We run scrubber-driers in malls, stations and office lobbies, and night crews are getting hard to find. I want us to build our own floor cleaning robot: it wets the floor, scrubs it and takes the dirty water up again, alone. Plan on 200 a year. We own the machines and pay for every repair, so brushes and squeegee must come off by hand, the battery must come out without opening up the whole machine, and ordinary spares should fit. Building one should cost us no more than about €12,000.

It should scrub 580 mm wide, carry about 40 litres of clean water and travel at 0.9 m/s or better. Entrance ramps go up to 7 %. It has to pass a 900 mm door, turn round within 1.7 m, and stay under 1.25 m high so that people can see over it. Keep it under 180 kg empty, because of our lifts and vans. We use 24 V equipment. Reckon on an average draw of 1,100 W and give me 2.3 hours on a charge. Splash protection should be IP24.

Our docks are already on the walls. Each has two sprung contacts, one above the other, 50 mm apart and centred 400 mm above the floor. They reach out 80 mm and give 29 V at up to 40 A. The robot will work near people and near the tops of stairs, on floors it has just wetted itself, so it must stop in time there. If it dies in a doorway, one person has to be able to push it away.

The designer's answer:

**What the wet floor demands**

Empty I expect 150 to 160 kg, so with 40 litres I size for 200 kg. A 7 % ramp takes 200 × 9.81 × 0.07 = 137 N, and rolling about 39 N more. On a wet floor I assume friction of 0.2, and that braking leaves only 54 % of the weight on the driven wheels. They then grip with 212 N. From 1 m/s the robot needs 0.47 m to stop, plus 60 mm before the brakes bite: 530 mm.

A single driven, steered front wheel would carry the other 92 kg and grip with 180 N, hardly more than the ramp needs. So two driven wheels sit at the rear, 500 mm apart, and a castor at the front. The castor is rated for 100 kg. Each wheel is a bought 300 W hub motor with a 200 mm tyre. The ramp asks 176 N × 0.1 m / 2 = 8.8 N m of each, against 15 rated. At 573 degrees a second they give 1 m/s. There is no chain or gearbox to maintain. Spring brakes of 25 N m hold more than the tyres can grip on a wet floor, and hand levers release them for pushing.

**580 mm of brush in a short machine**

One 580 mm disc would be as long as it is wide. Two 300 mm discs, 280 apart across and staggered by 125, also cover 580 but take 425 mm of length. The nose now sweeps 728 mm from the axle's middle, a circle of 1.46 m. Another 155 mm would make it 1.77 m, which is too much. The discs pass each other with a gap of 6.6 mm, and their tracks overlap by 20.

The deck hangs on four parallel links. Its 22 kg press the brushes, 108 N each. At friction 0.5 and a mean radius of 120 mm that takes 6.5 N m, against the gearmotors' 13. An actuator that pushes would need force control as the bristles wear; a slotted eye lets the deck sink by itself, through the 20 mm of wear before the splash skirt reaches the floor. Lifting takes at most about 325 N of the actuator's 890. Each disc tilts 3 degrees on a spherical bearing to follow the floor, and magnets hold it on a hexagon, so it pulls off by hand.

**Picking the water up in a turn**

The squeegee is 750 mm wide and trails on an arm that swings 30 degrees each way, steered by its own drag. With its end rollers it measures 774 mm, which settles the robot's width at a door. It rolls 3 degrees, and two hand knobs hold it in slots open to the rear, so a snag pulls it free. Its actuator holds 2,500 N, when parked on a 61 mm lever, so the squeegee 183 mm from the pivot resists about 830 N. That load would put 830 × 203 / 30 = 5.6 kN on each 6003 swing bearing, above its static rating of 3.25 kN. Nobody may stand on it, but someone will, so this stays open: the bearings must sit at least 830 × 203 / 3,250 = 52 mm apart instead of 30, or be larger.

**Two tanks under one lid**

Stacked tanks would hide the lower mouth, and the dirty tank is the one that needs washing. Side by side, both open under the lid. Each holds about 38.7 litres to its shoulder and 2.4 in its neck. The dirty tank's switch ends the run at about 26 litres, so that foam and surge stay out of the fan. Using all 40 litres in one go would need 14 / 0.08 = 175 mm more height, which breaks the 1.25 m limit.

One rotational mould makes both tanks; only the drilled holes and the colour differ. The fan's 18 kPa puts about 3.2 kN on a long wall, so three ribs 14 mm deep run round the tank. Whether they carry it without creeping is still to be worked out. Mouldings scatter by about 1 %, or 5 mm in height. I leave 18 mm under the top deck, seal the necks from the side and hold the tanks down with pressure screws. A rim makes the top deck a tray with its own drain, above the electronics.

**Energy and the dock**

1,100 W for 2.3 hours is 2.53 kWh. Lead-acid at 35 Wh/kg, 70 % usable, would weigh 103 kg and break the mass limit. A 25.6 V, 100 Ah lithium iron phosphate battery weighs 24 kg. It lies over the axle and slides out through a door at the rear.

Two brass bars, 93 mm wide, meet the dock's contacts at 375 and 425 mm. They lie 60 mm behind the bumper's front, within the contacts' 80 mm reach. An ideal diode keeps them dead away from the dock.

**Seeing the stairs in time**

A drop sensor behind an infrared-clear plate looks 610 mm ahead of the castor, 80 more than a stop from 1 m/s needs. A second looks 317 mm ahead, and each drive wheel has one before and one behind it. The one before it sees an edge 476 mm ahead of the wheel, 54 too late for a stop from 1 m/s on a wet floor. So the wheel drive's own speed limit must come down to 0.9 m/s, or 516 degrees a second, which isn't in the model yet; from there the robot stops in 0.47 × 0.81 + 0.054 = 0.435 m. The front sensors and the bumper's safety edge bar only forward travel, so the robot can back away.

The lidar could stand on the lid, but there it would be knocked, and its lead would have to cross the hinge. It sits in a recess in the nose, on a steel bracket bolted to the frame. The sensor panel pulls off over it, so a cover repair doesn't disturb its aim. Sonars watch the flanks and rear.

**Processes for 200 a year**

The frame is S235 sheet and box section, laser-cut, bent, welded and powder-coated. The cheeks that carry the wheels are 6 mm plate. The metal parts that we make for deck and squeegee are stainless or anodised aluminium. Injection tools for covers this large would not pay back at this volume, so they are 4 mm ABS, vacuum-formed and routed. That asks for draft and large radii. Most small fittings are printed in PA12, which needs no tools. Motors, actuators, pump, valves, castor and sensors are bought in standard sizes.

**Leads, hoses, assembly and service**

Leads pass the shelf and base plate in grommets. To the deck, squeegee and lid they hang free with slack. The 38 mm suction hose hangs in a bow that the squeegee takes up as it sinks and swings.

The welded frame gets its wheels, then the deck and the squeegee mount from below. Battery, switchgear and the bulkhead with its electronics follow, then the tanks and top deck, then covers dressed on the bench. Discs and squeegee go on last and come off first. The debris basket lifts out of the tank's mouth.

**Check against the brief**

- Scrubbed width: met, 280 + 300 = 580 mm. With the squeegee centred, its rollers keep the brushes 97 mm from a wall, so edges stay hand work.
- Clean water: met, about 40.7 litres up to the vent in the tank's neck, though the level switch ends the run with about 3.5 of them left. The dirty tank must be emptied partway through a fill, which falls short of working alone: the buyer must be asked whether someone can do that at night, and if not, the dirty tank must grow in width, since the height limit rules out a taller one.
- Speed: met, 0.9 m/s on the level, where the wheel drive is to cap it; on ramps it is held to 0.4 m/s.
- Ramp: torque met. With 54 % of the weight on the driven wheels, wet grip leaves only 36 N for the drag of squeegee and brushes; to be tested. The bristles run at 2.26 m/s, so at 0.4 m/s the spinning brushes add only about 108 × 0.4 / (2 × 2.26) = 10 N, but the squeegee adds its own drag, and the lowered deck no longer loads the wheels. If they slip, it must climb with deck and squeegee raised, and scrub on the way down.
- Door: met, 774 mm with the squeegee centred.
- Turning: met, 1.46 m.
- Height: met, 1,120 mm.
- Mass: 150 to 160 kg by estimate, plus 6 for the larger battery; to be weighed.
- Supply and run time: 24 V met; 2,560 / 1,100 = 2.33 hours, so the run time is met only by a new battery that is drained fully, and missed as it ages. To hold 2.3 hours with a fifth lost takes 2,530 / 0.8 / 25.6 = 124 Ah, so room must be found for a 125 Ah battery. In the same plan its case would be 160 / 4 = 40 mm taller, but only 23 are free under the tank rail, and cables run there; its shape and their new way are to be worked out.
- IP24: to be tested.
- Dock: bar height, pitch and reach met; docking to be tested.
- Stopping at stairs: not shown yet. Once capped at 0.9 m/s it takes 435 mm by calculation, against 610 straight ahead, but against 476 for an edge that only a drive wheel's own sensor sees, which is under a tenth to spare on an assumed friction; to be tested wet. If the wet test uses up the 41 mm left, that sensor must look further ahead, since the brief allows no lower speed.
- Stopping for people: missed. For them only the safety edge brakes without the computer, on touch and up to 435 mm too late. A safety-rated laser scanner must brake it sooner; place, field and price to be worked out.
- Pushing by hand: brake levers and a rear handle are there; about 39 N on the level with deck and squeegee parked. If it dies while scrubbing, the self-locking actuators can't lift them, and the brushes add up to 216 × 0.5 = 108 N, the squeegee its own drag; to be tested.
- Hand removal: met for discs and squeegee. New blades need a hex key for 14 screws. The battery needs the suction hose pulled off and its door, strap and stop unscrewed, but no other cover. The strap's screws lie 19 mm beside the door's opening, so reaching them is to be tested.
- Ordinary spares: met for castor, bearings, switches and sensors; covers, blades and main board are our own. For the blades, which wear, that is a miss: the squeegee must be changed to take a stocked blade.
- Cost: not costed; parts and labour must still be priced against the €12,000. The shared tank mould, formed covers, sheet-metal frame and bought drives serve it.

**Still to be done**

The model that follows has none of this yet; all but 3 hold up its release.

1. Stopping: set the 0.9 m/s limit; choose the scanner; test it and the stop at stairs wet.
2. Battery: fit the larger case.
3. Ramps: test the climb wet while scrubbing and, if it slips, scrubbing on the way down.
4. Squeegee: space the swing bearings wider or fit larger ones; make it take a stocked blade.
5. Tanks: work out whether the ribs hold without creeping; ask the buyer about emptying at night and, if nobody can, widen the dirty tank.
6. Cost: price parts and labour.

design.py (build123d, millimetres) builds the pieces and their assembly, and ends with product, the parts list, where each made piece names the folder of its shop programs. Its other words: bodies: what moves as one, the first standing still; joins: how the copies of a body hold; joints: a tree, each at 0 in the pose drawn; stops: copies that meet at the end of a range; loops: pins that close a linkage; rolls: how it runs on the floor; cables: drawn only; order: each copy with the way it comes from, and how far; show: about six seconds of the product at work; along: threaded on before the wire is fixed; carries: the load of its use; yearly: how many are made in a year; spec: the ratings, loads, sizes and flows of such a product; drives: what moves each axis; tools: tool points with their payload. Part 1 of 5:

FILE: design.py
"""IKoo 580 floor scrubbing robot. The nose points to -y; deck and squeegee are drawn raised, as when parked."""

from functools import cache
from itertools import accumulate
from math import acos, asin, atan2, copysign, cos, degrees, hypot, pi, radians, sin, sqrt, tan

from build123d import *


LOW = (Align.CENTER, Align.CENTER, Align.MIN)
HIGH = (Align.CENTER, Align.CENTER, Align.MAX)
CUT = Mode.SUBTRACT
SIDES = (-1, 1)

# ---- Skin
WALL, SEAM_GAP = 4, 1.5
SKIRT_Z, PLUMB_Z, TOP_Z = 92, 155, 1020
NOSE_Y, NOSE_LEAN, NOSE_R, CORNER_R = -450, 3, 420, 75
HALF, SIDE_LEAN, SIDE_DRAFT = 319, 2, 3
SEAM_FRONT, SEAM_REAR, SEAM_LAND = -190, 250, 45  # seams of the side panels
BACK_Y, BACK_LEAN, BACK_R, BACK_Z = 435, 3, 85, 165  # rear cover
RIM, RIM_RUN, RIM_Z, RIM_R, SHOULDER_Z = (28, 17), 30, 177, 70, 1004
RIM_FROM = (0.25, 0.85)  # where on the front corner the rim starts, at the floor and at the top
GRIP_AT, GRIP_W, GRIP_Z, GRIP_DEEP = 222, 98, 980, 11
CONSOLE_W, CONSOLE_Z, CONSOLE_TOP, CONSOLE_TILT = 440, 715, 965, 15
PANEL_Z, PANEL_TOP, PANEL_W, PANEL_TOP_W, PANEL_R, PANEL_BACK = 465, 898, 582, 554, 26, -260  # y at which its returns end
SCOOP_Z, SCOOP_H, SCOOP_Y, SCOOP_DRAFT, SCOOP_ZONE = 803, 100, -314, 1.5, 80  # roof and floor of the recess have draft
NICHE_Y, NICHE_W, NICHE_RUN = -308, 200, 40  # the recess rolls in toward its window
WINDOW_Z, WINDOW_W, WINDOW_H, WINDOW_R, NICHE_BACK = 801, 150, 90, 12, -284  # the niche behind the window is a piece of its own
RAMP_Z, RAMP_W, RAMP_DEEP = 486, 108, 10
LID_Z, LID_STEP, LID_BAND, LID_TOP, LID_INSET, POD_W, POD_H = 1023, 2, 1043, 1106, 100, 156, 40

# ---- What the front carries
HATCH_Z, HATCH_W, HATCH_H, HATCH_MAGNET = 960, 108, 80, 42
LAMP_Z, LAMP_W, LAMP_H, LENS_H, LAMP_SCREWS = 703, 526, 15, 12, (10, 272)
SONAR_W, SONAR_H, SONAR_EYE, SONAR_SCREW, SONAR_T = 97, 40, 17, 38, 3
SONARS = ((0, 630), (-224, 306), (224, 306))  # along the plan, and height
CAMERA_Z, CAMERA_H, CAMERA_TILT, CAMERA_W, CAMERA_SCREWS = (306, 551), (35, 41), (0, 16), 97, 45
BAR_Z, BAR_PITCH, BAR_W, BAR_H, BAR_T, BAR_SCREWS = 400, 50, 93, 21, 12, 60
PLATE_Z, PLATE_W, PLATE_H, PLATE_T, PLATE_SCREWS = 224, 168, 88, 2, (154, 72)
BUMPER_Z, BUMPER_H, BUMPER_DEEP, BUMPER_ANGLE, RAIL_SCREWS = 132, 28, 22, 45.5, range(-306, 307, 102)
NOTCH_W, NOTCH_TOP = 32, 118
# On a wet floor, at friction 0.2, 200 kg stop in 530 from 1 m/s, 60 of it before the brakes bite. The far beam meets the floor 610 ahead of the castor, the near one 317.
DROP_LENS, FAR_LENS, DROP_TILT, DROP_D, DROP_L = (-452, 92), (-428, 240), 65, 12, 30  # y and z, and the beams' angle from plumb
WHEEL_DROPS = [(k * x, y) for x, y in ((296, -238), (290, 324)) for k in SIDES]  # ahead of and behind each drive wheel, outside its track
EDGE_LEAD_AT = 286  # the safety edge's lead
SKIRT_SCREW_AT, SKIRT_SCREW_PITCH, SKIRT_SCREW_Z = 223, 22, 104
AMBER = ((-340, 148), (-334, 166), (-292, 190), (-232, 190), (-244, 148))  # y and z
EYE_Z, EYE_W, EYE_H, EYE_SCREW = 1058, 66, 33, 22
ANTENNA_Y, ANTENNA_D, ANTENNA_H = -190, 44, 14
LIDAR_Y, LIDAR_Z, LIDAR_D, LIDAR_H, LIDAR_BASE, LIDAR_CAP, LIDAR_PCD = -345, 762, 109, 81, 17, 15, 52
TONGUE_W, TONGUE_UP, TONGUE_BOLTS, NICHE_SCREWS, LIDAR_PLUG = 106, 76, (76, 38), (64, 73), (14, 9)  # the lidar's bracket, and its socket's size and height
PANEL_SCREWS = ((0, 475), (0, 888), (-300, 488), (300, 488), (-284, 871), (284, 871))  # along the plan, and height
BOND = 0.1  # glue line
INSERT_D, SLEEVE_D, COVER_HOLE = 4, 6, 7.5  # for heat-set M3 inserts; the M4 screws' sleeves, and their holes with room for the frame's scatter

# ---- What the rear carries
SCREEN_Z, SCREEN_W, SCREEN_H, SCREEN_SCREWS, BUTTON_X = 874, 210, 146, (198, 134), 134
ISOLATOR_AT, CHARGER_AT, SUCTION_AT, VENT_AT, VENT, VENT_SCREWS = (-80, 480), (-10, 480), (70, 560), (-70, 620), 92, (105, 105)
SUCTION_TURN, SUCTION_LEGS = 20, (65, 60)  # the outer elbow is turned toward the middle; the suction hose's run out of it and out of the squeegee
SUCTION_BOW = ((-25, 460, 430), (-50, 485, 220))  # the hose's slack, which the squeegee takes up as it sinks and swings
FLUSH_Z, FLUSH_X, FLUSH_IN, FLUSH_D = 480, 150, 35, 20  # sonars in the rear cover, and so far in from the ends of each side panel's crown
CLIP_Z, CLIP_IN, CLIP_OUT, DRAIN_TOP, DRAIN_LEAN = 968, 10, 42, 1000, 30  # the hoses' mouths stand above the tanks' necks
DRAIN_BEND, DRAIN_SLOT, DRAIN_SLOT_Z = 132, (120, 50), 382  # three of the hose's diameters; it swings down in its slot
HANDLE_Z, HANDLE_W, HANDLE_OUT, HANDLE_D, HANDLE_SLEEVE = 990, 330, 65, 20, (18, 8.4, 5)  # its feet stand on steel, clear of the cover
HINGE_X, HINGE_PITCH, HINGE_REACH, LID_OPEN, SEAL_H, LID_WASHER = 120, 30, 18, 90, 4, (15, 5.3, 1.2)
STAY_X, STAY_FOOT, STAY_HEAD = 12, (230, 1036), (-118, 1085)  # the gas spring's brackets, and its eyes in y and z
DOOR_Z, DOOR_OPENING, DOOR_LAP, DOOR_SCREWS = 300, (330, 192), 16, [(x, y) for y in (-105, 105) for x in (-150, 0, 150)]

# ---- Levels of the frame
SHEET, BASE_Z, SHELF_Z, ROOF_Z = 3, 210, 423, 960  # upper faces
TAB_DROP, TAB_W, TAB_SCREWS = 20, 64, 32
POST, POST_X, POST_Y, BULKHEAD_BOLTS = 25, 272, (-200, 260), (460, 690, 920)
RAIL_Y, GUSSET, BUMPER_PLATE_Z = (-5, POST_Y[1]), (55, 70), 134
CHEEK_X, CHEEK_T, TUBE, TUBE_Y = 206, 6, 40, (-285, 255)
DECK_OPENING = (400, 335, -97.5)  # width, length, middle
POST_PLAY, BUMPER_PLATE_W, BUMPER_PLATE_DEEP = 2.5, 596, 70
LEAD_PORTS, LEAD_PORT_L = ((-185, 140), (185, 140)), 44  # the wheel motors' plugs pass
BASE_PORTS = ((-255, -255), (255, -255), (-90, -385), (-258, 368), (-292, -40))
SHELF_PORTS, ROOF_PORTS = ((-120, -300), (120, -300), (225, -285), (200, -75), (-20, -310), (-232, -75)), ((0, -270), (0, 335))
SHELF_SLOTS, SLOT_L, GROMMET_D = ((-160, -228), (155, -228), (-30, 330)), 160, 32
EXHAUST_PORTS, EXHAUST_D = ((-228, -140), (-242, -164)), 44  # in the shelf and in the base plate
FILL_TRAY, FILL_TRAY_Y, STUB = (504, 490, 20), 62, (16, 1.5, 30)

# ---- Running gear
CASTOR_Y, CASTOR_TRAIL, CASTOR_D, CASTOR_H, CASTOR_HOLES = -362, 30, 100, 130, (60, 80)
AXLE_Y, TRACK, WHEEL_D, WHEEL_W, AXLE_D, AXLE_FLATS = 238, 500, 200, 56, 16, 13
LEVER_L, LEVER_THROW, LEVER_IN = 110, 20, 35  # the brakes' release levers
LEVER_SWITCH, SWITCH_GAP, SWITCH_L = (AXLE_Y + 45, WHEEL_D / 2 + 2), 1, 35  # in y and z; it sees its lever only while that is up

# ---- Scrub deck; its heights are those on the floor
LIFT, LINK, LINK_Y, LINK_Z = 50, 160, -230, (160, 230)
FORK, FORK_T, PIN_D = 100, 4, 10  # across the outside of tower, deck brackets and yoke
LINK_GAP, BUSH_FLANGE = 1.5, 0.9  # between a fork and the link or arm outside it
JACK_TOP, JACK_STROKE, DECK_FLOAT = (-206, 385), 60, 22  # the deck can sink 32 below its height on new brushes
LEAD_SAG_Z, NOZZLE_ARCH = 310, 76  # slack for the deck's travel: the right brush motor's lead sags, the left nozzle's hose arches over the valve
BRUSH_D, BRUSH_ACROSS, BRUSH_STAGGER, BRISTLE, BRUSH_BLOCK, GUTTER_R = 300, 280, 125, 32, 20, 80
DECK_Z, RIM_GAP, MOTOR_PCD, DECK_BOLTS, BAND_SCREWS, BAND_Z = 75, 5, 88, (48, 56), (40, 120), 56
BRISTLE_WEAR = 20  # with their flex; the splash skirt ends so far above the floor
HUB_HEX, HUB_D, HUB_MAGNET_R, SHAFT_D = 44, 92, 34, 20
GIMBAL_D, GIMBAL_BALL, GIMBAL_W, GIMBAL_Z, GIMBAL_TILT = 35, 29, (16, 12), 46, 3  # spherical plain bearing GE 20, ISO 12240-1; each brush tilts so far every way
DRIVER_D, DRIVER_GAP, DRIVE_PIN, DRIVE_PIN_R, DRIVE_BUSH = 74, 2, (8, 14), 29, (12, 10)  # the driver's flange ends the tilt
LINK_TILT = degrees(asin(LIFT / 2 / LINK))
DECK_Y = LINK_Y + LINK * cos(radians(LINK_TILT))
DECK_SKEW, BRUSH_PITCH = degrees(atan2(BRUSH_STAGGER, BRUSH_ACROSS)), hypot(BRUSH_ACROSS, BRUSH_STAGGER)
BRUSHES = [(k * BRUSH_ACROSS / 2, k * BRUSH_STAGGER / 2) for k in SIDES]
NOZZLES = [(BRUSHES[0][0], BRUSHES[0][1] + GUTTER_R), (BRUSHES[1][0] - GUTTER_R, BRUSHES[1][1])]

# ---- Squeegee; y from its swing axis, heights on the floor
SWING_Y, SWING, ARM, ARM_PIVOT, ARM_TILT, ARM_Z = 330, 30, 203, (20, 58), 15, 36
YOKE_Z, YOKE_PIN, ARM_PIN, YOKE_PCD, HOUSING_PCD, PAD_T = 146, (-42, 116), (114, 99), 42, 74, 8
STOP_D, STOP_H, STOP_AT, STOP_PEG = 25, 70, -50, 12
ARM_TRAVEL, ARM_FLOAT, ARM_JACK_X = 25, 12, -20  # the actuator lies off the middle, with its motor beside it
ROLL, ROLL_Z, ROLL_D, ROLL_L, CARRIER_Y = 3, 68, 12, 40, 152  # the squeegee rolls so far each way to follow the floor
BLOCK_H, PITCH_SCREWS, PITCH_SLOT = 25, (121, 143), 4  # the front screws' slots set the blades' pitch, 5 degrees each way
BLOCK_PLAY, BLOCK_LEAD_IN = 0.3, 1  # at each end; the screws draw the flanges in
SQUEEGEE_W, SQUEEGEE_DEEP, SQUEEGEE_TIP, SQUEEGEE_R, SQUEEGEE_Z, SQUEEGEE_T = 750, 50, 16, 900, 44, 20
BLADE_T, BLADE_BITE, BAND_T, BAND_H = 3, 4, 1.5, 18  # the blades reach below the support wheels, and bend
BLADE_SCREWS = {-1: (60, 190, 320), 1: (40, 140, 245, 348)}  # along the front and the rear face
KNOB_X, ROLLER_X, ROLLER_D, ROLLER_W, SHOULDER_L = 95, 362, 50, 15.4, 16
SUPPORT_X, SUPPORT_HOLES = 135, [(138 - 11 * k, ROLLER_D / 2 + 3 * k) for k in range(3)]  # each next axle hole takes up 3 of blade wear

# ---- Tanks, vacuum, water and battery
TANK_W, TANK_L, TANK_H, TANK_R, TANK_WALL, TANK_X, TANK_Y = 250, 345, 516, 22, 5, 131, 127.5  # 18 under the top deck, for 1 % of scatter
NECK_W, NECK_L, NECK_R, NECK_H, SUMP = 190, 290, 45, 50, (190, 230, 20)
MOUTH_RIM, LEDGE, LEDGE_Y = 20, 13, 38  # the mouth is 150 x 250; two ledges in its rear part carry the basket
NECK_GAP, NECK_SEAL, TANK_SCREW_AT = 7, 11, (100, 147)  # round the neck in the top deck, and the seal's free reach; the hold-down screws, from a tank's middle
BASKET, BASKET_Y, BASKET_PEGS = (118, 80, 175), 82, 138
TANK_RIBS, RIB_DEEP, RIB_W, RIB_RUN = (158, 278, 398), 14, 24, 28  # they carry the fan's full 18 kPa
PORT_Z, INLET_X, INLET_IN, HOSE_D, SPIGOT_L, ELBOW = 890, 162, 46, 38, 29, 55
FAN_Y, FAN_FEET = -130, ((88, 0), (-62, 62), (-62, -62))
DRAIN_PORT, OUTLET, LEVELS = (190, 205), (-110, 42), {-1: (-60, 462), 1: (55, 761)}  # in the sumps' floors; x and z of the level switches, the full one 40 under the float's slots
STRAINER, STRAINER_Z, PUMP, VALVE, WATER_Z = (-186, 372), 142, (-246, 25), (-246, -95), 240
BATTERY, BATTERY_Y, STRAP_Y, STRAP_X, TRAY_T = (315, 255, 160), 232.5, 290, 184, 2

# ---- Electrics: middle, width, length, height, pitch of the two screws
ON_BULKHEAD = {"Computer": (-155, 705, 190, 120, 55, 206), "Wheel drive": (-160, 508, 150, 97, 32, 166), "Brush drive": (155, 515, 140, 90, 36, 156),
               "Safety relay": (0, 515, 90, 90, 70, 106), "Sonar controller": (15, 640, 60, 45, 20, 76),
               "Converter": (-170, 880, 110, 60, 30, 126), "Router": (170, 850, 110, 70, 28, 126)}
PLUG_ROOM = 68  # straight out of the computer's sockets, for a moulded plug and its way in
ON_BASE = {"Main fuse": (235, 372, 70, 34, 36, 80), "Power relay": (255, 135, 46, 40, 44, 62), "Contactor": (255, 45, 56, 56, 70, 72),
           "Fuse block": (255, -80, 70, 110, 36, 80), "Charge relay": (130, -330, 46, 40, 44, 62), "Inertial unit": (0, -310, 40, 40, 18, 56),
           "Speaker": (-135, -328, 56, 56, 30, 66), "Key fuse": (255, 212, 40, 20, 26, 56)}
PLUGS = {"Computer": 8, "Wheel drive": 5, "Brush drive": 6, "Safety relay": 6, "Sonar controller": 4, "Converter": 3, "Router": 5,
         "Contactor": 1, "Fuse block": 4, "Power relay": 3, "Charge relay": 1, "Inertial unit": 2, "Key fuse": 2}
STUDS, FINS = {"Main fuse": 50, "Power relay": 26, "Contactor": 30, "Fuse block": 40, "Charge relay": 26}, {"Computer": 16, "Wheel drive": 8, "Brush drive": 8, "Converter": 9}
BOARD, BOARD_AT, BOARD_HOLES, STANDOFF = (160, 110, 1.6), (160, 655), [(x, y) for y in (-34, 34) for x in (-54, 0, 54)], 10
SOCKET_PITCH, SOCKET_ROW = 18, 46
HOOD, HOOD_T, HOOD_PITCH = (166, 120, 60), 1, 186  # over the main board
SOCKET_ROWS = (("deck", "squeegee", "pump", "valve", "fan", "levels", "drives", "supply"), ("computer", "sonar", "left lamp", "right lamp", "safety", "inertial", "left amber", "right amber"))
SOCKETS = {name: ((k - 3.5) * SOCKET_PITCH, way * SOCKET_ROW) for way, names in zip(SIDES, SOCKET_ROWS) for k, name in enumerate(names)} | {"key": (-68, 16)}


# ================================================================ Features that many pieces share
PITCH = {3: 0.5, 4: 0.7, 5: 0.8, 6: 1, 8: 1.25}
CORE = {3: 2.5, 4: 3.3, 5: 4.2, 6: 5, 8: 6.8}
FLIP = Rot(180, 0, 0)


def aim(at, way):
    """A place whose z points the given way."""
    return Plane(at, z_dir=way).location


def rod(d, z0, z1, *spots, mode=Mode.ADD):
    with Locations(*[(x, y, z0) for x, y in spots or [(0, 0)]]):
        Cylinder(d / 2, z1 - z0, align=LOW, mode=mode)


def bar(d, length, *places, mode=Mode.ADD):
    with Locations(*places):
        Cylinder(d / 2, length, align=LOW, mode=mode)


def slab(w, h, z0, z1, *spots, r=0, mode=Mode.ADD):
    with BuildSketch(Plane.XY.offset(z0), mode=Mode.PRIVATE) as outline:
        with Locations(*(spots or [(0, 0)])):
            RectangleRounded(w, h, r) if r else Rectangle(w, h)
    extrude(outline.sketch, z1 - z0, mode=mode)


def shape(*corners):
    """A polygon of (x, y) or (x, y, radius) corners."""
    with BuildSketch(mode=Mode.PRIVATE) as outline:
        Polygon(*[c[:2] for c in corners], align=None)
        for c in corners:
            if len(c) > 2 and c[2]:
                fillet(outline.vertices().sort_by_distance((*c[:2], 0))[0], c[2])
    return outline.sketch


def spin(*profile, mode=Mode.ADD):
    """Revolves (radius, z) corners about z."""
    revolve(Plane.XZ * shape(*profile), Axis.Z, mode=mode)


def hexagon(across, z0, z1, mode=Mode.ADD):
    with BuildSketch(Plane.XY.offset(z0), mode=Mode.PRIVATE) as outline:
        RegularPolygon(across / 2, 6, major_radius=False)
    extrude(outline.sketch, z1 - z0, mode=mode)


def tapped_hole(size, depth, *places):
    """Blind, against each place's z, drilled three pitches deeper."""
    bar(size, depth, *[p * FLIP for p in places], mode=CUT)
    bar(CORE[size], depth + 3 * PITCH[size], *[p * FLIP for p in places], mode=CUT)


def bent(line, t, r=None):
    """The section of sheet that lies t thick on the left of a line, with bends of inside radius r."""
    points, r = [Vector(*p) for p in line], r or t
    ways = [(b - a).normalized() for a, b in zip(points, points[1:])]
    near, far = [], []
    for p, u, v in zip(points, ways[:1] + ways, ways + ways[-1:]):
        turn = u.cross(v).Z
        q = p + Vector(-u.Y - v.Y, u.X + v.X) * (t / (1 + u.dot(v)))
        near.append((p.X, p.Y, 0 if abs(turn) < 1e-6 else r + t * (turn > 0)))
        far.append((q.X, q.Y, 0 if abs(turn) < 1e-6 else r + t * (turn < 0)))
    return shape(*near, *far[::-1])


def circle_of(n, r, first=0):
    return [(r * cos(radians(first + 360 * k / n)), r * sin(radians(first + 360 * k / n))) for k in range(n)]


def ring(outer, inner, length):
    with BuildPart() as piece:
        rod(outer, 0, length)
        if inner:
            rod(inner, 0, length, mode=CUT)
    return piece.part


# ================================================================ Standard parts
def button_screw(d, length):
    """ISO 7380."""
    head, high = {3: (5.7, 1.65), 4: (7.6, 2.2), 5: (9.5, 2.75), 6: (10.5, 3.3), 8: (14, 4.4)}[d]
    with BuildPart() as screw:
        spin((0, -length), (d * 0.4, -length), (d / 2, d * 0.1 - length), (d / 2, 0), (head / 2, 0), (head / 2, high * 0.2), (head * 0.39, high * 0.68), (head * 0.22, high), (0, high))
        hexagon(d * 0.62, high * 0.4, high, mode=CUT)
    return screw.part


def cap_screw(d, length):
    """ISO 4762."""
    head = {5: 8.5, 6: 10, 8: 13}[d]
    with BuildPart() as screw:
        spin((0, -length), (d * 0.4, -length), (d / 2, d * 0.1 - length), (d / 2, 0), (head / 2, 0), (head / 2, d * 0.9), (head / 2 - d * 0.1, d), (0, d))
        hexagon(d * 0.78, d * 0.45, d, mode=CUT)
    return screw.part


def sunk_screw(d, length):
    """ISO 10642."""
    head = 2.24 * d
    with BuildPart() as screw:
        spin((0, -length), (d * 0.4, -length), (d / 2, d * 0.1 - length), (d / 2, (d - head) / 2), (head / 2, 0), (0, 0))
        hexagon(d * 0.62, -d * 0.4, 0, mode=CUT)
    return screw.part


def tapping_screw(length):
    """2.9 pan head, for plastics."""
    with BuildPart() as screw:
        spin((0, -length), (0.3, -length), (1.45, 2.3 - length), (1.45, 0), (2.75, 0), (2.75, 1.4), (1.8, 2.4), (0, 2.4))
        slab(3, 0.7, 1.2, 2.4, mode=CUT)
        slab(0.7, 3, 1.2, 2.4, mode=CUT)
    return screw.part


def lock_nut(d):
    """ISO 7040."""
    across, flats, high = {5: (8, 4.7, 6.2), 6: (10, 5.2, 7), 8: (13, 6.8, 9.2), 10: (16, 8.4, 11.4), 16: (24, 14.8, 19.6)}[d]
    with BuildPart() as nut:
        hexagon(across, 0, flats)
        rod(across * 0.9, 0, high)
        rod(d, 0, high, mode=CUT)
    return nut.part


def make_e_clip():
    """DIN 6799, for a groove of 8."""
    with BuildPart() as clip:
        rod(16, 0, 1)
        rod(8, 0, 1, mode=CUT)
        extrude(shape((0, -3.3), (3, -3.3), (9, -4.5), (9, 4.5), (3, 3.3), (0, 3.3)), 1, mode=CUT)
    return clip.part


CLINCH = {5: (6.4, 8.7, 2), 6: (8.7, 11, 4)}  # hole, body, height


def clinch_nut(d):
    hole, body, high = CLINCH[d]
    with BuildPart() as nut:
        spin((d / 2, -0.9), (hole / 2, -0.9), (hole / 2, 0), (body / 2, 0), (body / 2, high), (d / 2, high))
    return nut.part


def make_insert():
    with BuildPart() as insert:
        spin((1.5, -4), (INSERT_D / 2, -4), (INSERT_D / 2, 0), (1.5, 0))
    return insert.part


def bush(d, length):
    """Flanged polymer bush, wall 1."""
    r = d / 2
    with BuildPart() as sleeve:
        spin((r + 0.02, 0), (r + 4, 0), (r + 4, BUSH_FLANGE), (r + 1, BUSH_FLANGE), (r + 1, BUSH_FLANGE + length), (r + 0.02, BUSH_FLANGE + length))
    return sleeve.part


def make_cover_sleeve():
    """Bottoms on the frame's tab, so that the screw's force passes the plastic by.."""
    r, foot = SLEEVE_D / 2, -WALL - BOND / 2
    with BuildPart() as sleeve:
        spin((2.2, foot), (r, foot), (r, 0), (2 * r, 0), (2 * r, 1), (2.2, 1))
    return sleeve.part


def thin_nut(across, d, high):
    with BuildPart() as nut:
        hexagon(across, 0, high)
        rod(d, 0, high, mode=CUT)
    return nut.part


def oblong(length, d, z0, z1, *spots, mode=Mode.ADD):
    with BuildSketch(Plane.XY.offset(z0), mode=Mode.PRIVATE) as outline:
        with Locations(*(spots or [(0, 0)])):
            SlotOverall(length, d) if length > d else Circle(d / 2)
    extrude(outline.sketch, z1 - z0, mode=mode)


def grommet(length, d=GROMMET_D):
    with BuildPart() as rubber:
        for grow, z0, z1 in ((3, -SHEET - 2.5, -SHEET), (0, -SHEET, 0), (6, 0, 2.5)):
            oblong(length + grow, d + grow, z0, z1)
        oblong(length - 6, d - 6, -SHEET - 2.5, 2.5, mode=CUT)
    return rubber.part


# ================================================================ Skin
def ease(t):
    return (1 - cos(pi * min(max(t, 0), 1))) / 2


def beyond(du, dv, r):
    """How far a place lies outside a corner of radius r, from its distances past the corner's two sides."""
    du, dv = du + r, dv + r
    return hypot(max(du, 0), max(dv, 0)) + min(max(du, dv), 0) - r


def steps(first, *spans):
    """first, then n even steps to the next value, and so on."""
    values = [first]
    for n, end in zip(spans[::2], spans[1::2]):
        values += [values[-1] + (end - values[-1]) * (k + 1) / n for k in range(n)]
    return values


def both(values):
    return [-v for v in values[:0:-1]] + values


def upright(z):
    """The height by which the skin leans: the skirt hangs plumb."""
    return z if z > PLUMB_Z + 15 else PLUMB_Z + max(z - PLUMB_Z + 15, 0) ** 2 / 60


def nose_y(z):
    return NOSE_Y + upright(z) * tan(radians(NOSE_LEAN))


def rim_out(z):
    return RIM[0] + (RIM[1] - RIM[0]) * upright(z) / TOP_Z


def back_y(z):
    return BACK_Y - z * tan(radians(BACK_LEAN))


@cache
def legs(z):
    """Half of the plan at height z as (length, turn): nose, corner, two lands, crown, two lands, corner, back."""
    side, half = radians(90 - SIDE_DRAFT), HALF - upright(z) * tan(radians(SIDE_LEAN))
    centre = nose_y(z) + NOSE_R
    turn = side - acos((half * sin(side) - (SEAM_FRONT - centre) * cos(side) - CORNER_R) / (NOSE_R - CORNER_R))
    front = (SEAM_FRONT - centre + (NOSE_R - CORNER_R) * cos(turn) + CORNER_R * cos(side)) / sin(side)
    crown = ((SEAM_REAR - SEAM_FRONT) / 2 - SEAM_LAND * sin(side)) / cos(side) * (pi - 2 * side)
    rear = (back_y(z) - BACK_R * (1 - cos(side)) - SEAM_REAR) / sin(side)
    return [(NOSE_R * turn, turn), (CORNER_R * (side - turn), side - turn), (front, 0), (SEAM_LAND, 0), (crown, pi - 2 * side),
            (SEAM_LAND, 0), (rear, 0), (BACK_R * side, side), (half - rear * cos(side) - BACK_R * sin(side), 0)]


@cache
def marks(z):
    return list(accumulate(length for length, _ in legs(z)))


def plan(s, z):
    """The place s along the plan from the middle of the nose, and the heading there."""
    x, y, heading = 0, nose_y(z), 0
    for length, turn in legs(z):
        run = min(s, length)
        part = turn * run / length
        chord = 2 * length / turn * sin(part / 2) if turn else run
        x, y, heading, s = x + chord * cos(heading + part / 2), y + chord * sin(heading + part / 2), heading + part, s - run
    return x, y, heading


def relief(s, z):
    """How far the skin stands out of the plan: the rim with its shoulder, the finger grips, and the rolled top edge."""
    nose, corner, *_, rear, back, _ = marks(z)
    start = nose + (corner - nose) * (RIM_FROM[0] + (RIM_FROM[1] - RIM_FROM[0]) * z / TOP_Z)
    rim = ease(beyond(s - start, RIM_Z - z, RIM_R) / RIM_RUN) * ease((SHOULDER_Z - z) / RIM_RUN)
    grip = ease(-beyond(abs(s - GRIP_AT) - GRIP_W / 2, GRIP_Z - z, 22) / 18)
    return (rim_out(z) * rim - 2.5 * ease((z - TOP_Z + 12) / 20)) * ease((back - s) / (back - rear)) - GRIP_DEEP * grip


def raised(s, z, out):
    x, y, heading = plan(abs(s), z)
    return Vector(copysign(x + out * sin(heading), s), y - out * cos(heading), z)


def skin(s, z):
    return raised(s, z, relief(abs(s), z))


def front_skin(f, z):
    return skin(f * (marks(z)[2] + 20), z)


def side_skin(f, z):
    return skin(marks(z)[2] - 20 + f * (marks(z)[5] - marks(z)[2] + 40), z)


def rear_skin(f, z):
    """The rear cover, with the console that swells out of it."""
    p = skin(copysign(marks(z)[8] - abs(f) * (marks(z)[8] - marks(z)[5] + 20), -f), z)
    drop = CONSOLE_TOP - z
    swell = tan(radians(CONSOLE_TILT)) * (drop if drop > 15 else max(drop + 15, 0) ** 2 / 60)
    return p + Vector(0, swell * ease((z - CONSOLE_Z) / 80) * ease((CONSOLE_W / 2 - abs(p.X)) / 60), 0)


def rounded(corners, v):
    """The place v along a polygon whose corners are blended; v = k lies in the blend of corner k."""
    k = min(max(round(v), 1), len(corners) - 2)
    t = v - k + 0.5
    return (corners[k - 1] + corners[k]) * ((1 - t) ** 2 / 2) + corners[k] * (2 * t * (1 - t)) + (corners[k] + corners[k + 1]) * (t * t / 2)


def panel_half(z):
    return (PANEL_W + (PANEL_TOP_W - PANEL_W) * (z - PANEL_Z) / (PANEL_TOP - PANEL_Z)) / 2


def panel_point(f, z, out=0):
    """The plan, turned in at both sides to form the panel's returns."""
    p = raised(f * (marks(z)[2] - 40), z, out)
    over = abs(p.X) - panel_half(z) - (p.Y - PANEL_BACK) * tan(radians(SIDE_DRAFT))
    return p - Vector(copysign(over if over > 3 else max(over + 3, 0) ** 2 / 12, f), 0, 0)


def panel_skin(f, v):
    """The sensor panel, with the ramp under the tilted camera and the lidar's recess; v is the height outside the recess."""
    if abs(v - SCOOP_Z) >= SCOOP_ZONE:
        ramp = ease((v - RAMP_Z) / 60) * ease((CAMERA_Z[1] + 20 - v) / 28) * ease((RAMP_W / 2 - abs(panel_point(f, v).X)) / 17)
        return panel_point(f, v, -RAMP_DEEP * ramp)
    x, y, _ = panel_point(f, SCOOP_Z)
    niche, deep = ease((NICHE_W / 2 - abs(x)) / NICHE_RUN), SCOOP_Y - y
    deep = (deep if deep > 8 else max(deep + 8, 0) ** 2 / 32) + (NICHE_Y - SCOOP_Y) * niche
    lip = Vector(SCOOP_H / 2 + 4 * (1 - ease(deep / 76)) - 22 * ease((abs(x) - 205) / 80), 0)
    root = Vector(lip.X - deep * tan(radians(SCOOP_DRAFT)) - 24 * (1 - ease(deep / 76)), deep)
    wall, back = lip - root, root.X * (0.2 + 0.25 * niche)
    corners = [Vector(-back, deep), Vector(back, deep), root, root + wall * (0.5 - 0.25 * niche),
               lip - wall * (20 / (wall.length + 22 * (1 - ease(deep / 110)))), lip, lip + Vector(20, 0), Vector(2 * SCOOP_ZONE - lip.X - 20, 0)]
    high, sunk, _ = rounded(corners, 0.5 + 6 * abs(v - SCOOP_Z) / SCOOP_ZONE)
    z = SCOOP_Z + copysign(high, v - SCOOP_Z)
    return panel_point(f, z) + Vector(0, sunk, 0)


def lid_skin(f, v):
    """f runs round the lid; v from below its rim up the band, round the brow and up the slope onto the top."""
    foot = raised(((f + 1) % 2 - 1) * marks(LID_Z)[8], LID_Z, -LID_STEP)
    middle, long, wide = (nose_y(LID_Z) + back_y(LID_Z)) / 2, (back_y(LID_Z) - nose_y(LID_Z)) / 2 - LID_STEP, HALF - LID_Z * tan(radians(SIDE_LEAN))
    pod = ease((POD_W / 2 - abs(foot.X)) / 46) * (foot.Y < 0)
    band, blend = LID_BAND + POD_H * pod + 14 * ease((foot.Y - 100) / 250), 14 + 40 * pod * (1 - pod)
    ring = lambda inset, z: Vector(foot.X * (1 - inset * (1 + 0.2 * ease(inset / LID_INSET)) / wide), middle + (foot.Y - middle) * (1 - inset / long), z)
    rise = lambda z: ring((z - LID_Z) * tan(radians(BACK_LEAN)), z)
    brow, crest = rise(band), ring(LID_INSET, LID_TOP)
    slope = crest - brow
    return rounded([rise(2 * LID_Z - band + blend - 20), rise(band - blend), brow, brow + slope.normalized() * blend, brow + slope * 0.35, brow + slope * 0.7, crest, ring(LID_INSET + 40, LID_TOP)], v)


def normal(surface, u, v):
    return (surface(u + 1e-4, v) - surface(u - 1e-4, v)).cross(surface(u, v + 1e-3) - surface(u, v - 1e-3)).normalized()


def row(surface, us, v, depth, level=None, patches=1):
    """One section of a surface, depth under it, as splines that meet tangent; an end section is kept at a level."""
    def point(u):
        p = surface(u, v) - normal(surface, u, v) * depth
        return p if level is None else Vector(p.X, p.Y, level)
    half = (len(us) - 1) / 2
    ends = [round(half + half * (2 * k / patches - 1)) for k in range(patches + 1)]
    spans = [us[a:b + 1] for a, b in zip(ends, ends[1:])]
    step = (us[-1] - us[0]) / 4000
    return [Edge.make_spline([point(u) for u in span], [(point(u + step) - point(u - step)) / (2 * step) for u in (span[0], span[-1])],
                             parameters=[u - span[0] for u in span], scale=False) for span in spans]


def sheet_loft(surface, us, zs, outer=0, inner=WALL, patches=1):
    """The wall between two depths under a surface."""
    sections = []
    for z in zs:
        a, b = (row(surface, us, z, depth, z if z in (zs[0], zs[-1]) else None, patches) for depth in (outer, inner))
        sections.append(Wire([*a, Edge.make_line(a[-1] @ 1, b[-1] @ 1), *b[::-1], Edge.make_line(b[0] @ 0, a[0] @ 0)]))
    return Solid.make_loft(sections)


FRONT_ROWS = both(steps(0, 3, 0.26, 3, 0.35, 10, 0.44, 3, 0.51, 38, 0.9, 4, 1)), steps(SKIRT_Z - 20, 8, 140, 9, 185, 7, 255, 3, 330, 8, 880, 5, 968, 18, TOP_Z + 20)
SIDE_ROWS = steps(0, 14, 1), steps(SKIRT_Z - 20, 10, 190, 3, 270, 13, 880, 6, 968, 20, TOP_Z + 20)
REAR_ROWS = both(steps(0, 4, 0.3, 26, 1)), steps(BACK_Z - 20, 10, 650, 3, 705, 10, 805, 7, 935, 24, TOP_Z + 20)
PANEL_ROWS = both(steps(0, 3, 0.065, 15, 0.25, 2, 0.3, 5, 0.54, 8, 0.74, 12, 0.9, 3, 1)), steps(PANEL_Z - 25, 20, 580, 9, SCOOP_Z - SCOOP_ZONE, 36, SCOOP_Z + SCOOP_ZONE, 6, PANEL_TOP + 25)
LID_ROWS = both(steps(0, 3, 0.022, 11, 0.066, 2, 0.088, 4, 0.19, 8, 0.29, 9, 0.68, 12, 0.86, 4, 1)), steps(0.5, 48, 6.5)


def seat(s, z, surface=skin):
    """The tangent plane of a surface: z points out, y up."""
    out = normal(surface, s, z)
    return Plane(surface(s, z), x_dir=Vector(0, 0, 1).cross(out), z_dir=out)


def lid_body(depth, patches=7):
    us, vs = LID_ROWS
    level = lambda v: (lid_skin(1, v) - normal(lid_skin, 1, v) * depth).Z if v in (vs[0], vs[-1]) else None
    return Solid.make_loft([Wire(row(lid_skin, us, v, depth, level(v), patches)) for v in vs])


def on(plane, x=0, y=0, z=0):
    return plane.location * Pos(x, y, z)


def grid(w, h):
    return [(i * w / 2, j * h / 2) for j in SIDES for i in SIDES]


def sag(x, r=NOSE_R):
    return r - sqrt(r * r - x * x)


def seam_seat(side, seam, level):
    """Where a tab of the frame meets a seam of the covers; seam 2 is the front one, 5 the rear."""
    z = level - TAB_DROP
    return seat(side * marks(z)[seam], z)


def cover_screws(side, seam, way):
    """The screws on one edge of a cover, which lies before (-1) or behind (1) the seam."""
    return [on(seam_seat(side, seam, level), side * way * TAB_SCREWS / 2) for level in (BASE_Z, SHELF_Z, ROOF_Z)]


def back_seat(x, z):
    return seat(0, z, rear_skin).location * Pos(-x, 0, 0)


def lid_back(x):
    """On the lid's rear band, level with the hinges' screws."""
    return back_seat(x, LID_Z - 1.5) * Pos(0, HINGE_REACH, -LID_STEP)


LIDAR = Pos(0, LIDAR_Y, LIDAR_Z)
LIDAR_SCREWS = grid(LIDAR_PCD / sqrt(2), LIDAR_PCD / sqrt(2))
EYE = seat(0, EYE_Z, lambda s, z: raised(s, z, -LID_STEP))


# ================================================================ Covers: formed ABS, routed along the pull and drilled in a jig
FRONT, SIDE = Plane.XZ, Plane.YZ


def drill(holes):
    """Cuts (place, diameter) holes through a cover's wall."""
    add([place * Solid.make_cylinder(d / 2, WALL + 8, Plane.XY.offset(-WALL - 5)) for place, d in holes], mode=CUT)


def panel_opening():
    low, high = PANEL_W / 2 + SEAM_GAP / 2, PANEL_TOP_W / 2 + SEAM_GAP / 2
    return shape(*[(x, z, PANEL_R + 1) for x, z in ((-low, PANEL_Z - SEAM_GAP), (low, PANEL_Z - SEAM_GAP), (high, PANEL_TOP + SEAM_GAP), (-high, PANEL_TOP + SEAM_GAP))])


def panel_corners():
    """The centres of the panel's round corners, and the ways that they face."""
    return [((k * (panel_half(z) - PANEL_R + 0.3), z), (k, j)) for j, z in ((-1, PANEL_Z + PANEL_R - 0.3), (1, PANEL_TOP - PANEL_R + 0.3)) for k in SIDES]


def windows(*sizes):
    """Rounded windows (x, z, width, height, radius) as one sketch."""
    with BuildSketch(mode=Mode.PRIVATE) as sketch:
        for x, z, w, h, r in sizes:
            with Locations((x, z)):
                RectangleRounded(w, h, r)
    return sketch.sketch


def front_windows():
    return panel_opening() + windows(
        (0, HATCH_Z, HATCH_W + 1, HATCH_H + 1, 14), (0, CAMERA_Z[0], CAMERA_W + 1, CAMERA_H[0] + 1, 5),
        *[(0, BAR_Z + k * BAR_PITCH / 2, BAR_W + 5, BAR_H + 5, 5) for k in SIDES],
        (0, PLATE_Z, PLATE_W - 34, PLATE_H - 30, 8),  # service opening
        (0, NOTCH_TOP - 20, NOTCH_W, 40, 4))


def sonar_holes(s, z):
    return [(on(seat(s, z), k * x, 0, -sag(x)), d) for k in SIDES for x, d in ((SONAR_EYE, 22), (SONAR_SCREW, INSERT_D))]


def plate_screws():
    return [on(seat(0, PLATE_Z), 0, y, -NOSE_R) * Rot(0, degrees(x / NOSE_R), 0) * Pos(0, 0, NOSE_R) for x, y in grid(*PLATE_SCREWS)]


def rail_screws():
    return [seat(s, BUMPER_Z).location for s in RAIL_SCREWS]


def skirt_screws():
    return [on(seat(side * SKIRT_SCREW_AT, SKIRT_SCREW_Z), k * SKIRT_SCREW_PITCH / 2, 0, -sag(SKIRT_SCREW_PITCH / 2)) for side in SIDES for k in SIDES]


def amber_seat(side):
    return seat(side * (marks(170)[1] + 4), 170)


def front_holes():
    return [*[hole for s, z in SONARS[1:] for hole in sonar_holes(s, z)], *[(p, INSERT_D) for p in plate_screws() + rail_screws()],
            *[(p, 3.4) for p in skirt_screws()], *[(p, COVER_HOLE) for side in SIDES for p in cover_screws(side, 2, -1)],
            *[(amber_seat(side).location, 16) for side in SIDES], (seat(EDGE_LEAD_AT, BUMPER_Z).location, 6)]


def make_front_shell():
    with BuildPart() as shell:
        add(sheet_loft(front_skin, *FRONT_ROWS, patches=9))
        with Locations((0, SEAM_FRONT - SEAM_GAP / 2, SKIRT_Z)):
            Box(800, 400, TOP_Z - SKIRT_Z, align=(Align.CENTER, Align.MAX, Align.MIN), mode=Mode.INTERSECT)
        extrude(FRONT * front_windows(), 600, mode=CUT)
        drill(front_holes())
    return shell.part


def panel_windows():
    return windows((0, CAMERA_Z[1], CAMERA_W + 1, CAMERA_H[1] + 1, 5), (0, LAMP_Z, LAMP_W + 1, LAMP_H + 0.6, 4.5))


def lidar_window(grow=0):
    """The panel pulls off over the lidar, which stands on the frame."""
    return windows((0, WINDOW_Z, WINDOW_W + 2 * grow, WINDOW_H + 2 * grow, WINDOW_R + grow))


def panel_holes():
    return [*sonar_holes(*SONARS[0]), *[(seat(s, z).location, 3.4) for s, z in PANEL_SCREWS]]


def make_sensor_panel():
    with BuildPart() as panel:
        add(sheet_loft(panel_skin, *PANEL_ROWS, patches=5))
        with Locations((0, PANEL_BACK, PANEL_Z)):
            Box(800, 400, PANEL_TOP - PANEL_Z, align=(Align.CENTER, Align.MAX, Align.MIN), mode=Mode.INTERSECT)
        with BuildSketch(FRONT):
            add(panel_windows() + lidar_window())
            with Locations(*[(x + k * PANEL_R, z + j * PANEL_R) for (x, z), (k, j) in panel_corners()]):
                Rectangle(2 * PANEL_R, 2 * PANEL_R)
            with Locations(*[centre for centre, _ in panel_corners()]):
                Circle(PANEL_R, mode=CUT)
        extrude(amount=600, mode=CUT)
        drill(panel_holes())
    return panel.part


def side_screws(side):
    return cover_screws(side, 2, 1) + cover_screws(side, 5, -1)


def side_sonars(side):
    return [seat(side * s, FLUSH_Z).location for s in (marks(FLUSH_Z)[3] + FLUSH_IN, marks(FLUSH_Z)[4] - FLUSH_IN)]


def side_holes(side):
    return [*[(p, COVER_HOLE) for p in side_screws(side)], *[(p, FLUSH_D + 0.2) for p in side_sonars(side)]]


def side_panel(side):
    """ behind its front edge."""
    with BuildPart() as panel:
        add(sheet_loft(side_skin, *SIDE_ROWS, patches=3))
        with Locations((0, (SEAM_FRONT + SEAM_REAR) / 2, SKIRT_Z)):
            Box(800, SEAM_REAR - SEAM_FRONT - SEAM_GAP, TOP_Z - SKIRT_Z, align=LOW, mode=Mode.INTERSECT)
        drill(side_holes(1))
        if side < 0:
            mirror(about=Plane.YZ, mode=Mode.REPLACE)
    return panel.part


def make_side_panel_right():
    return side_panel(1)


def make_side_panel_left():
    return side_panel(-1)


def rear_windows():
    return windows((0, SCREEN_Z, SCREEN_W - 22, SCREEN_H - 24, 5), (*VENT_AT, VENT + 6, VENT + 6, 8), (0, DOOR_Z, *DOOR_OPENING, 10))


HINGE_HOLES = [back_seat(k * HINGE_X + j * HINGE_PITCH / 2, LID_Z - 1.5) * Pos(0, -HINGE_REACH) for k in SIDES for j in SIDES]
HANDLE_HOLES = [back_seat(k * HANDLE_W / 2, HANDLE_Z) for k in SIDES]
SWITCH_SEATS = [*[back_seat(k * BUTTON_X, SCREEN_Z) for k in SIDES], back_seat(*CHARGER_AT), back_seat(*ISOLATOR_AT)]
REAR_SONARS = [back_seat(k * FLUSH_X, FLUSH_Z) for k in SIDES]
CLIP_SEATS = [seat(k * (marks(CLIP_Z)[7] - CLIP_IN), CLIP_Z).location for k in SIDES]
DRAIN_WAY = Vector(*tuple((CLIP_SEATS[1] * Pos(0, 0, CLIP_OUT)).position)[:2]) - Vector(*DRAIN_PORT)  # in plan, from the right tank's port to its hose's clip


def rear_holes():
    inserts = [*[back_seat(0, SCREEN_Z) * Pos(x, y) for x, y in grid(*SCREEN_SCREWS)], *[back_seat(0, DOOR_Z) * Pos(x, y) for x, y in DOOR_SCREWS],
               *[back_seat(*VENT_AT) * Pos(x, y) for x, y in grid(*VENT_SCREWS)], *CLIP_SEATS]
    return [*[(p, COVER_HOLE) for side in SIDES for p in cover_screws(side, 5, 1)], *[(p, INSERT_D) for p in inserts], *[(p, 22.3) for p in SWITCH_SEATS],
            *[(p, 5.5) for p in HINGE_HOLES], *[(p, HANDLE_SLEEVE[0] + 1) for p in HANDLE_HOLES], *[(p, FLUSH_D + 0.2) for p in REAR_SONARS], (back_seat(*SUCTION_AT), HOSE_D - 0.5)]


def drain_windows():
    x = round(DRAIN_PORT[0] + (back_y(DRAIN_SLOT_Z) - DRAIN_PORT[1]) * DRAIN_WAY.X / DRAIN_WAY.Y)
    with BuildSketch() as sketch:
        with Locations(*[(k * x, DRAIN_SLOT_Z) for k in SIDES]):
            SlotOverall(*DRAIN_SLOT, rotation=90)
    return sketch.sketch


def make_rear_cover():
    with BuildPart() as cover:
        add(sheet_loft(rear_skin, *REAR_ROWS, patches=5))
        with Locations((0, SEAM_REAR + SEAM_GAP / 2, BACK_Z)):
            Box(800, 400, TOP_Z - BACK_Z, align=(Align.CENTER, Align.MIN, Align.MIN), mode=Mode.INTERSECT)
        extrude(FRONT * (rear_windows() + drain_windows()), -600, mode=CUT)
        drill(rear_holes())
    return cover.part


def make_battery_door():
    with BuildPart() as door:
        slab(*[size + 2 * DOOR_LAP for size in DOOR_OPENING], 0, PLATE_T, r=12)
        rod(3.6, 0, PLATE_T, *DOOR_SCREWS, mode=CUT)
    return door.part


ANTENNA = Pos(0, ANTENNA_Y, LID_TOP)


def lid_holes():
    return [(EYE.location, 22), (ANTENNA, 10), *[(on(EYE, k * EYE_SCREW, 0, -sag(EYE_SCREW)), INSERT_D) for k in SIDES],
            *[(lid_back(k * HINGE_X + j * HINGE_PITCH / 2), 5.5) for k in SIDES for j in SIDES]]


def make_lid():
    outside, inside = (lid_body(depth).split(Plane.XY.offset(LID_Z)) for depth in (0, WALL))
    faces = [body.faces().sort_by(Axis.Z) for body in (outside, inside)]
    rim = Face(faces[0][0].outer_wire(), [faces[1][0].outer_wire()])
    with BuildPart() as lid:
        add(Solid(Shell([*faces[0][1:], rim, *faces[1][1:]])))
        drill(lid_holes())
    return lid.part


# ================================================================ Fittings of the covers; each is built in its seat, z out of the skin
def under_skin(depth, r=NOSE_R, mode=Mode.INTERSECT):
    """Keeps, or with CUT removes, what lies deeper than depth under the nose's arc."""
    with Locations((0, 0, -r)):
        Cylinder(r - depth, 300, rotation=(90, 0, 0), mode=mode)


def ears(back):
    """Two pads that are bonded behind the cover, on a bridge."""
    slab(16, 24, back, 0, (-64, 0), (64, 0), r=2)
    slab(144, 24, back, back + 4, r=2)
    under_skin(WALL + BOND)


def make_sonar_bezel():
    with BuildPart() as bezel:
        with BuildSketch(Plane.XY.offset(-5)):
            SlotOverall(SONAR_W, SONAR_H)
        extrude(amount=10)
        under_skin(-SONAR_T)
        under_skin(-BOND / 2, mode=CUT)
        eyes, screws = [[(k * x, 0) for k in SIDES] for x in (SONAR_EYE, SONAR_SCREW)]
        rod(21, -12, 1, *eyes)
        rod(16.3, -10, 5, *eyes, mode=CUT)
        rod(10, -12, -10, *eyes, mode=CUT)
        rod(3.3, -5, 5, *screws, mode=CUT)
        rod(6.6, 0, 5, *screws, mode=CUT)
    return bezel.part


def make_transducer():
    with BuildPart() as can:
        spin((0, -3), (4, -3), (4, 0), (8, 0), (8, 12.4), (7.2, 13.2), (5.5, 13.2), (5.5, 12.4), (0, 12.4))
    return can.part


def make_flush_sonar():
    with BuildPart() as sonar:
        spin((0, -18), (FLUSH_D / 2, -18), (FLUSH_D / 2, 0), (12.5, 0), (11.5, 2), (7.5, 2), (7.5, 1.4), (0, 1.4))
    return sonar.part


CAMERA_SOCKET = 35  # USB-C, in the camera's back


def camera_face(k):
    """The mask's outer face; the upper one looks down."""
    return Location((0, 0, -3 - CAMERA_H[k] / 2 * tan(radians(CAMERA_TILT[k]))), (CAMERA_TILT[k], 0, 0))


def camera_housing(k):
    face = Plane(camera_face(k))
    with BuildPart() as housing:
        ears(-26)
        slab(CAMERA_W, CAMERA_H[k], -26, 0, r=4.5)
        split(bisect_by=face, keep=Keep.BOTTOM) if k else slab(CAMERA_W, CAMERA_H[k], -3, 1, mode=CUT)
        with Locations(face.location):
            with Locations((0, 0, -8)):
                Box(CAMERA_W, 31, 26, align=HIGH)
            Box(91, 26, 31, align=HIGH, mode=CUT)
        extrude(face * windows((0, 0, 94, 31.4, 3)), -2.1, mode=CUT)
        bar(3.4, 5, *[on(face, j * CAMERA_SCREWS / 2, 0, -35) for j in SIDES], mode=CUT)
        extrude(face.offset(-35) * windows((CAMERA_SOCKET, 0, 16, 10, 2)), 5, mode=CUT)  # passes a USB-C plug's body, 12.35 x 6.5
    return housing.part

def make_lower_camera_housing():
    return camera_housing(0)


def make_upper_camera_housing():
    return camera_housing(1)


def make_camera_mask():
    with BuildPart() as mask:
        slab(93.6, 31, 0, 2, r=3)
        oblong(80, 15, 0, 2, mode=CUT)
    return mask.part


def make_depth_camera():
    """90 x 25 x 25, two M3 at 45."""
    with BuildPart() as camera:
        slab(90, 25, 0, 25, r=12)
        rod(11, 23, 25, (-29, 0), mode=CUT)
        rod(7, 23, 25, (-14, 0), (4, 0), (32, 0), mode=CUT)
        rod(3, 0, 4, *[(j * CAMERA_SCREWS / 2, 0) for j in SIDES], mode=CUT)
        oblong(8.4, 2.6, 0, 6.5, (CAMERA_SOCKET, 0), mode=CUT)
    return camera.part


BAR_SPOTS = [(0, k * BAR_PITCH / 2) for k in SIDES]
BAR_FLOOR, LUG_T, LUG_REACH, LUG_H = 1 - BAR_T, 2, 11, 18


def make_charge_carrier():
    with BuildPart() as carrier:
        ears(BAR_FLOOR - 5)
        slab(BAR_W + 4, BAR_PITCH + BAR_H + 4, BAR_FLOOR - 5, BAR_FLOOR, r=4.5)
        slab(BAR_W + 4, BAR_H + 4, BAR_FLOOR, -2, *BAR_SPOTS, r=4.5)
        slab(BAR_W + 0.6, BAR_H + 0.6, BAR_FLOOR, 0, *BAR_SPOTS, r=3.2, mode=CUT)
        rod(4.5, BAR_FLOOR - 5, 0, *grid(BAR_SCREWS, BAR_PITCH), mode=CUT)
        slab(27, 14, BAR_FLOOR - 5, BAR_FLOOR, *[(4.5, y) for _, y in BAR_SPOTS], r=2, mode=CUT)  # the cable lugs lie on the brass
    return carrier.part


def make_charge_bar():
    with BuildPart() as contact:
        slab(BAR_W, BAR_H, 0, BAR_T, r=3)
        chamfer(contact.edges().group_by(Axis.Z)[-1], 1)
        tapped_hole(4, 6.5, *[Pos(k * BAR_SCREWS / 2) * FLIP for k in SIDES])
        tapped_hole(5, 7.5, FLIP)
    return contact.part


def make_cable_lug():
    with BuildPart() as lug:
        oblong(LUG_REACH + 12, 12, 0, LUG_T, (LUG_REACH / 2, 0))
        rod(8, LUG_T, LUG_H, (LUG_REACH, 0))
        rod(5.3, 0, LUG_T, mode=CUT)
    return lug.part


HATCH_SPOTS = [(k * HATCH_MAGNET, 0) for k in SIDES]


def make_hatch_pocket():
    """Holds the service socket."""
    with BuildPart() as pocket:
        ears(-24)
        slab(HATCH_W, HATCH_H, -24, 0, r=13.5)
        under_skin(WALL + BOND)
        slab(HATCH_W - 4, HATCH_H - 4, -21, 0, r=11.5, mode=CUT)
        rod(15, -21, -10, *HATCH_SPOTS)
        rod(10.2, -13, -10, *HATCH_SPOTS, mode=CUT)
        rod(24.3, -24, -21, (0, -16), mode=CUT)
    return pocket.part


def make_hatch():
    """Slots above and below it take a fingernail."""
    with BuildPart() as hatch:
        slab(HATCH_W - 0.6, HATCH_H - 8, -8, 1, r=11)
        under_skin(0)
        under_skin(3, mode=CUT)
        rod(15, -10, -4, *HATCH_SPOTS)
        rod(10.2, -10, -7, *HATCH_SPOTS, mode=CUT)
        slab(3, 30, -9, -4.5, *[(k * (HATCH_W / 2 - 4), 0) for k in SIDES])
    return hatch.part


def make_service_socket():
    with BuildPart() as socket:
        spin((0, -16), (12, -16), (12, 0), (14.5, 0), (14.5, 3), (0, 3))
        slab(12, 14, -10, 3, mode=CUT)
    return socket.part


PLATE_ANGLE = degrees(asin(PLATE_W / 2 / NOSE_R))


def make_blanking_plate():
    """Black acrylic that passes infrared, for the far drop sensor behind it."""
    with BuildPart() as plate:
        section = Pos(0, 0, -NOSE_R) * Rot(0, -PLATE_ANGLE, 0) * Plane.YZ.location * strip(-PLATE_H / 2, PLATE_H, NOSE_R + BOND / 2, NOSE_R + BOND / 2 + PLATE_T)
        revolve(section, Axis((0, 0, -NOSE_R), (0, 1, 0)), 2 * PLATE_ANGLE)
        fillet(plate.edges().group_by(Edge.length)[0], 5)
        bar(3.3, 6, *[seat(0, PLATE_Z).location.inverse() * p * Pos(0, 0, -1) for p in plate_screws()], mode=CUT)
    return plate.part


# The lamp strip's pieces are built about the centre of the nose's arc.
LAMP = Pos(0, nose_y(LAMP_Z) + NOSE_R, LAMP_Z)


def arc_band(inner, outer, x0, x1):
    with BuildSketch(mode=Mode.PRIVATE) as band:
        Circle(outer)
        Circle(inner, mode=CUT)
        with Locations((x0, 0)):
            Rectangle(x1 - x0, 600, align=(Align.MIN, Align.MAX), mode=Mode.INTERSECT)
    return band.sketch


def round_nose(s, r, base=NOSE_R):
    """A place on an upright arc of radius r, s along the plan; z points out."""
    a = s / base
    return Plane((r * sin(a), -r * cos(a), 0), x_dir=(cos(a), sin(a), 0), z_dir=(sin(a), -cos(a), 0)).location


def lamp_holder(side):
    lean = Vector(0, tan(radians(NOSE_LEAN)), 1)
    with BuildPart() as holder:
        for inner, outer, high in ((NOSE_R - 14, NOSE_R, LAMP_H - 0.2), (NOSE_R - 7.5, NOSE_R - WALL - BOND, LAMP_H + 14)):
            extrude(Pos(lean * (-high / 2)) * arc_band(inner, outer, 0.2, LAMP_W / 2 - 3 * (high < 20)), high * lean.length, dir=lean)
        extrude(arc_band(NOSE_R - 4, NOSE_R + 5, 2, LAMP_W / 2 - 4.7), LENS_H / 2 + 0.2, both=True, mode=CUT)
        extrude(arc_band(NOSE_R - 7, NOSE_R, 18, LAMP_W / 2 - 24), 4.2, both=True, mode=CUT)
        bar(2.3, 12, *[round_nose(s, NOSE_R - 15) for s in LAMP_SCREWS], mode=CUT)
        bar(5, 10, round_nose(60, NOSE_R - 15), mode=CUT)
        if side < 0:
            mirror(about=Plane.YZ, mode=Mode.REPLACE)
    return holder.part


def make_lamp_holder_right():
    return lamp_holder(1)


def make_lamp_holder_left():
    return lamp_holder(-1)


def make_lamp_lens():
    with BuildPart() as lens:
        extrude(arc_band(NOSE_R - 4, NOSE_R + 1, 2.3, LAMP_W / 2 - 5), LENS_H / 2, both=True)
        bar(3.2, 8, *[round_nose(s, NOSE_R - 5) for s in LAMP_SCREWS], mode=CUT)
    return lens.part


def make_led_strip():
    with BuildPart() as strip:
        extrude(arc_band(NOSE_R - 7, NOSE_R - 5, 19, LAMP_W / 2 - 25), 4, both=True)
    return strip.part


def amber_lens(side):
    with BuildPart() as lens:
        add(sheet_loft(skin, steps(marks(170)[0] - 10, 24, marks(170)[2] - 20), steps(140, 12, 200), -2.5, -1.5 * BOND))
        extrude(SIDE * shape(*[(*p, 4) for p in AMBER]), 400, mode=Mode.INTERSECT)
        if side < 0:
            mirror(about=Plane.YZ, mode=Mode.REPLACE)
    return lens.part


def make_amber_lens_right():
    return amber_lens(1)


def make_amber_lens_left():
    return amber_lens(-1)


def make_panel_lug():
    """Bonded behind the front shell, for a middle screw of the sensor panel."""
    with BuildPart() as lug:
        slab(40, 38, -WALL - 7, 0, (0, -11), r=4)
        under_skin(WALL + BOND)
        rod(4, -WALL - 7, 0, mode=CUT)
    return lug.part


def corner_lug(k, side):
    """The same for a corner screw."""
    s, z = PANEL_SCREWS[k]
    low, high = (z - 44, z + 8) if z < SCOOP_Z else (z - 8, z + 52)
    with BuildPart() as lug:
        add(seat(s, z).to_local_coords(sheet_loft(skin, steps(s - 24, 8, s + 6), (low, high), WALL + BOND, WALL + 7)))
        rod(4, -WALL - 9, 0, mode=CUT)
        if side < 0:
            mirror(about=Plane.YZ, mode=Mode.REPLACE)
    return lug.part


def make_lower_lug_left():
    return corner_lug(3, -1)


def make_lower_lug_right():
    return corner_lug(3, 1)


def make_upper_lug_left():
    return corner_lug(5, -1)


def make_upper_lug_right():
    return corner_lug(5, 1)


# The bumper's pieces are built about the centre of the skirt's arc.
BUMPER, SKIRT_R = Pos(0, nose_y(BUMPER_Z) + NOSE_R, BUMPER_Z), NOSE_R + rim_out(BUMPER_Z)
RAIL_ANGLE, RAIL_H, RAIL_T, RAIL_OFF = degrees((RAIL_SCREWS[-1] + 10) / NOSE_R), 16, 2, 2
RAIL_R = SKIRT_R + RAIL_OFF


def swept(section, first, last, mode=Mode.ADD):
    """A (radius, z) section swept between two angles from the nose."""
    revolve(Rot(0, 0, first - 90) * Plane.XZ.location * section, Axis.Z, last - first, mode=mode)


def strip(r, t, z0, z1):
    return shape((r, z0), (r + t, z0), (r + t, z1), (r, z1))


def make_bumper_rail():
    """Stands off the skirt on spacers, so that the safety edge's lips hook behind it."""
    with BuildPart() as rail:
        swept(strip(RAIL_R + BOND / 2, RAIL_T, -RAIL_H / 2, RAIL_H / 2), -RAIL_ANGLE, RAIL_ANGLE)
        bar(3.3, 5, *[round_nose(s, RAIL_R - 1) for s in RAIL_SCREWS], mode=CUT)
        bar(6, 5, round_nose(EDGE_LEAD_AT, RAIL_R - 1), mode=CUT)
    return rail.part
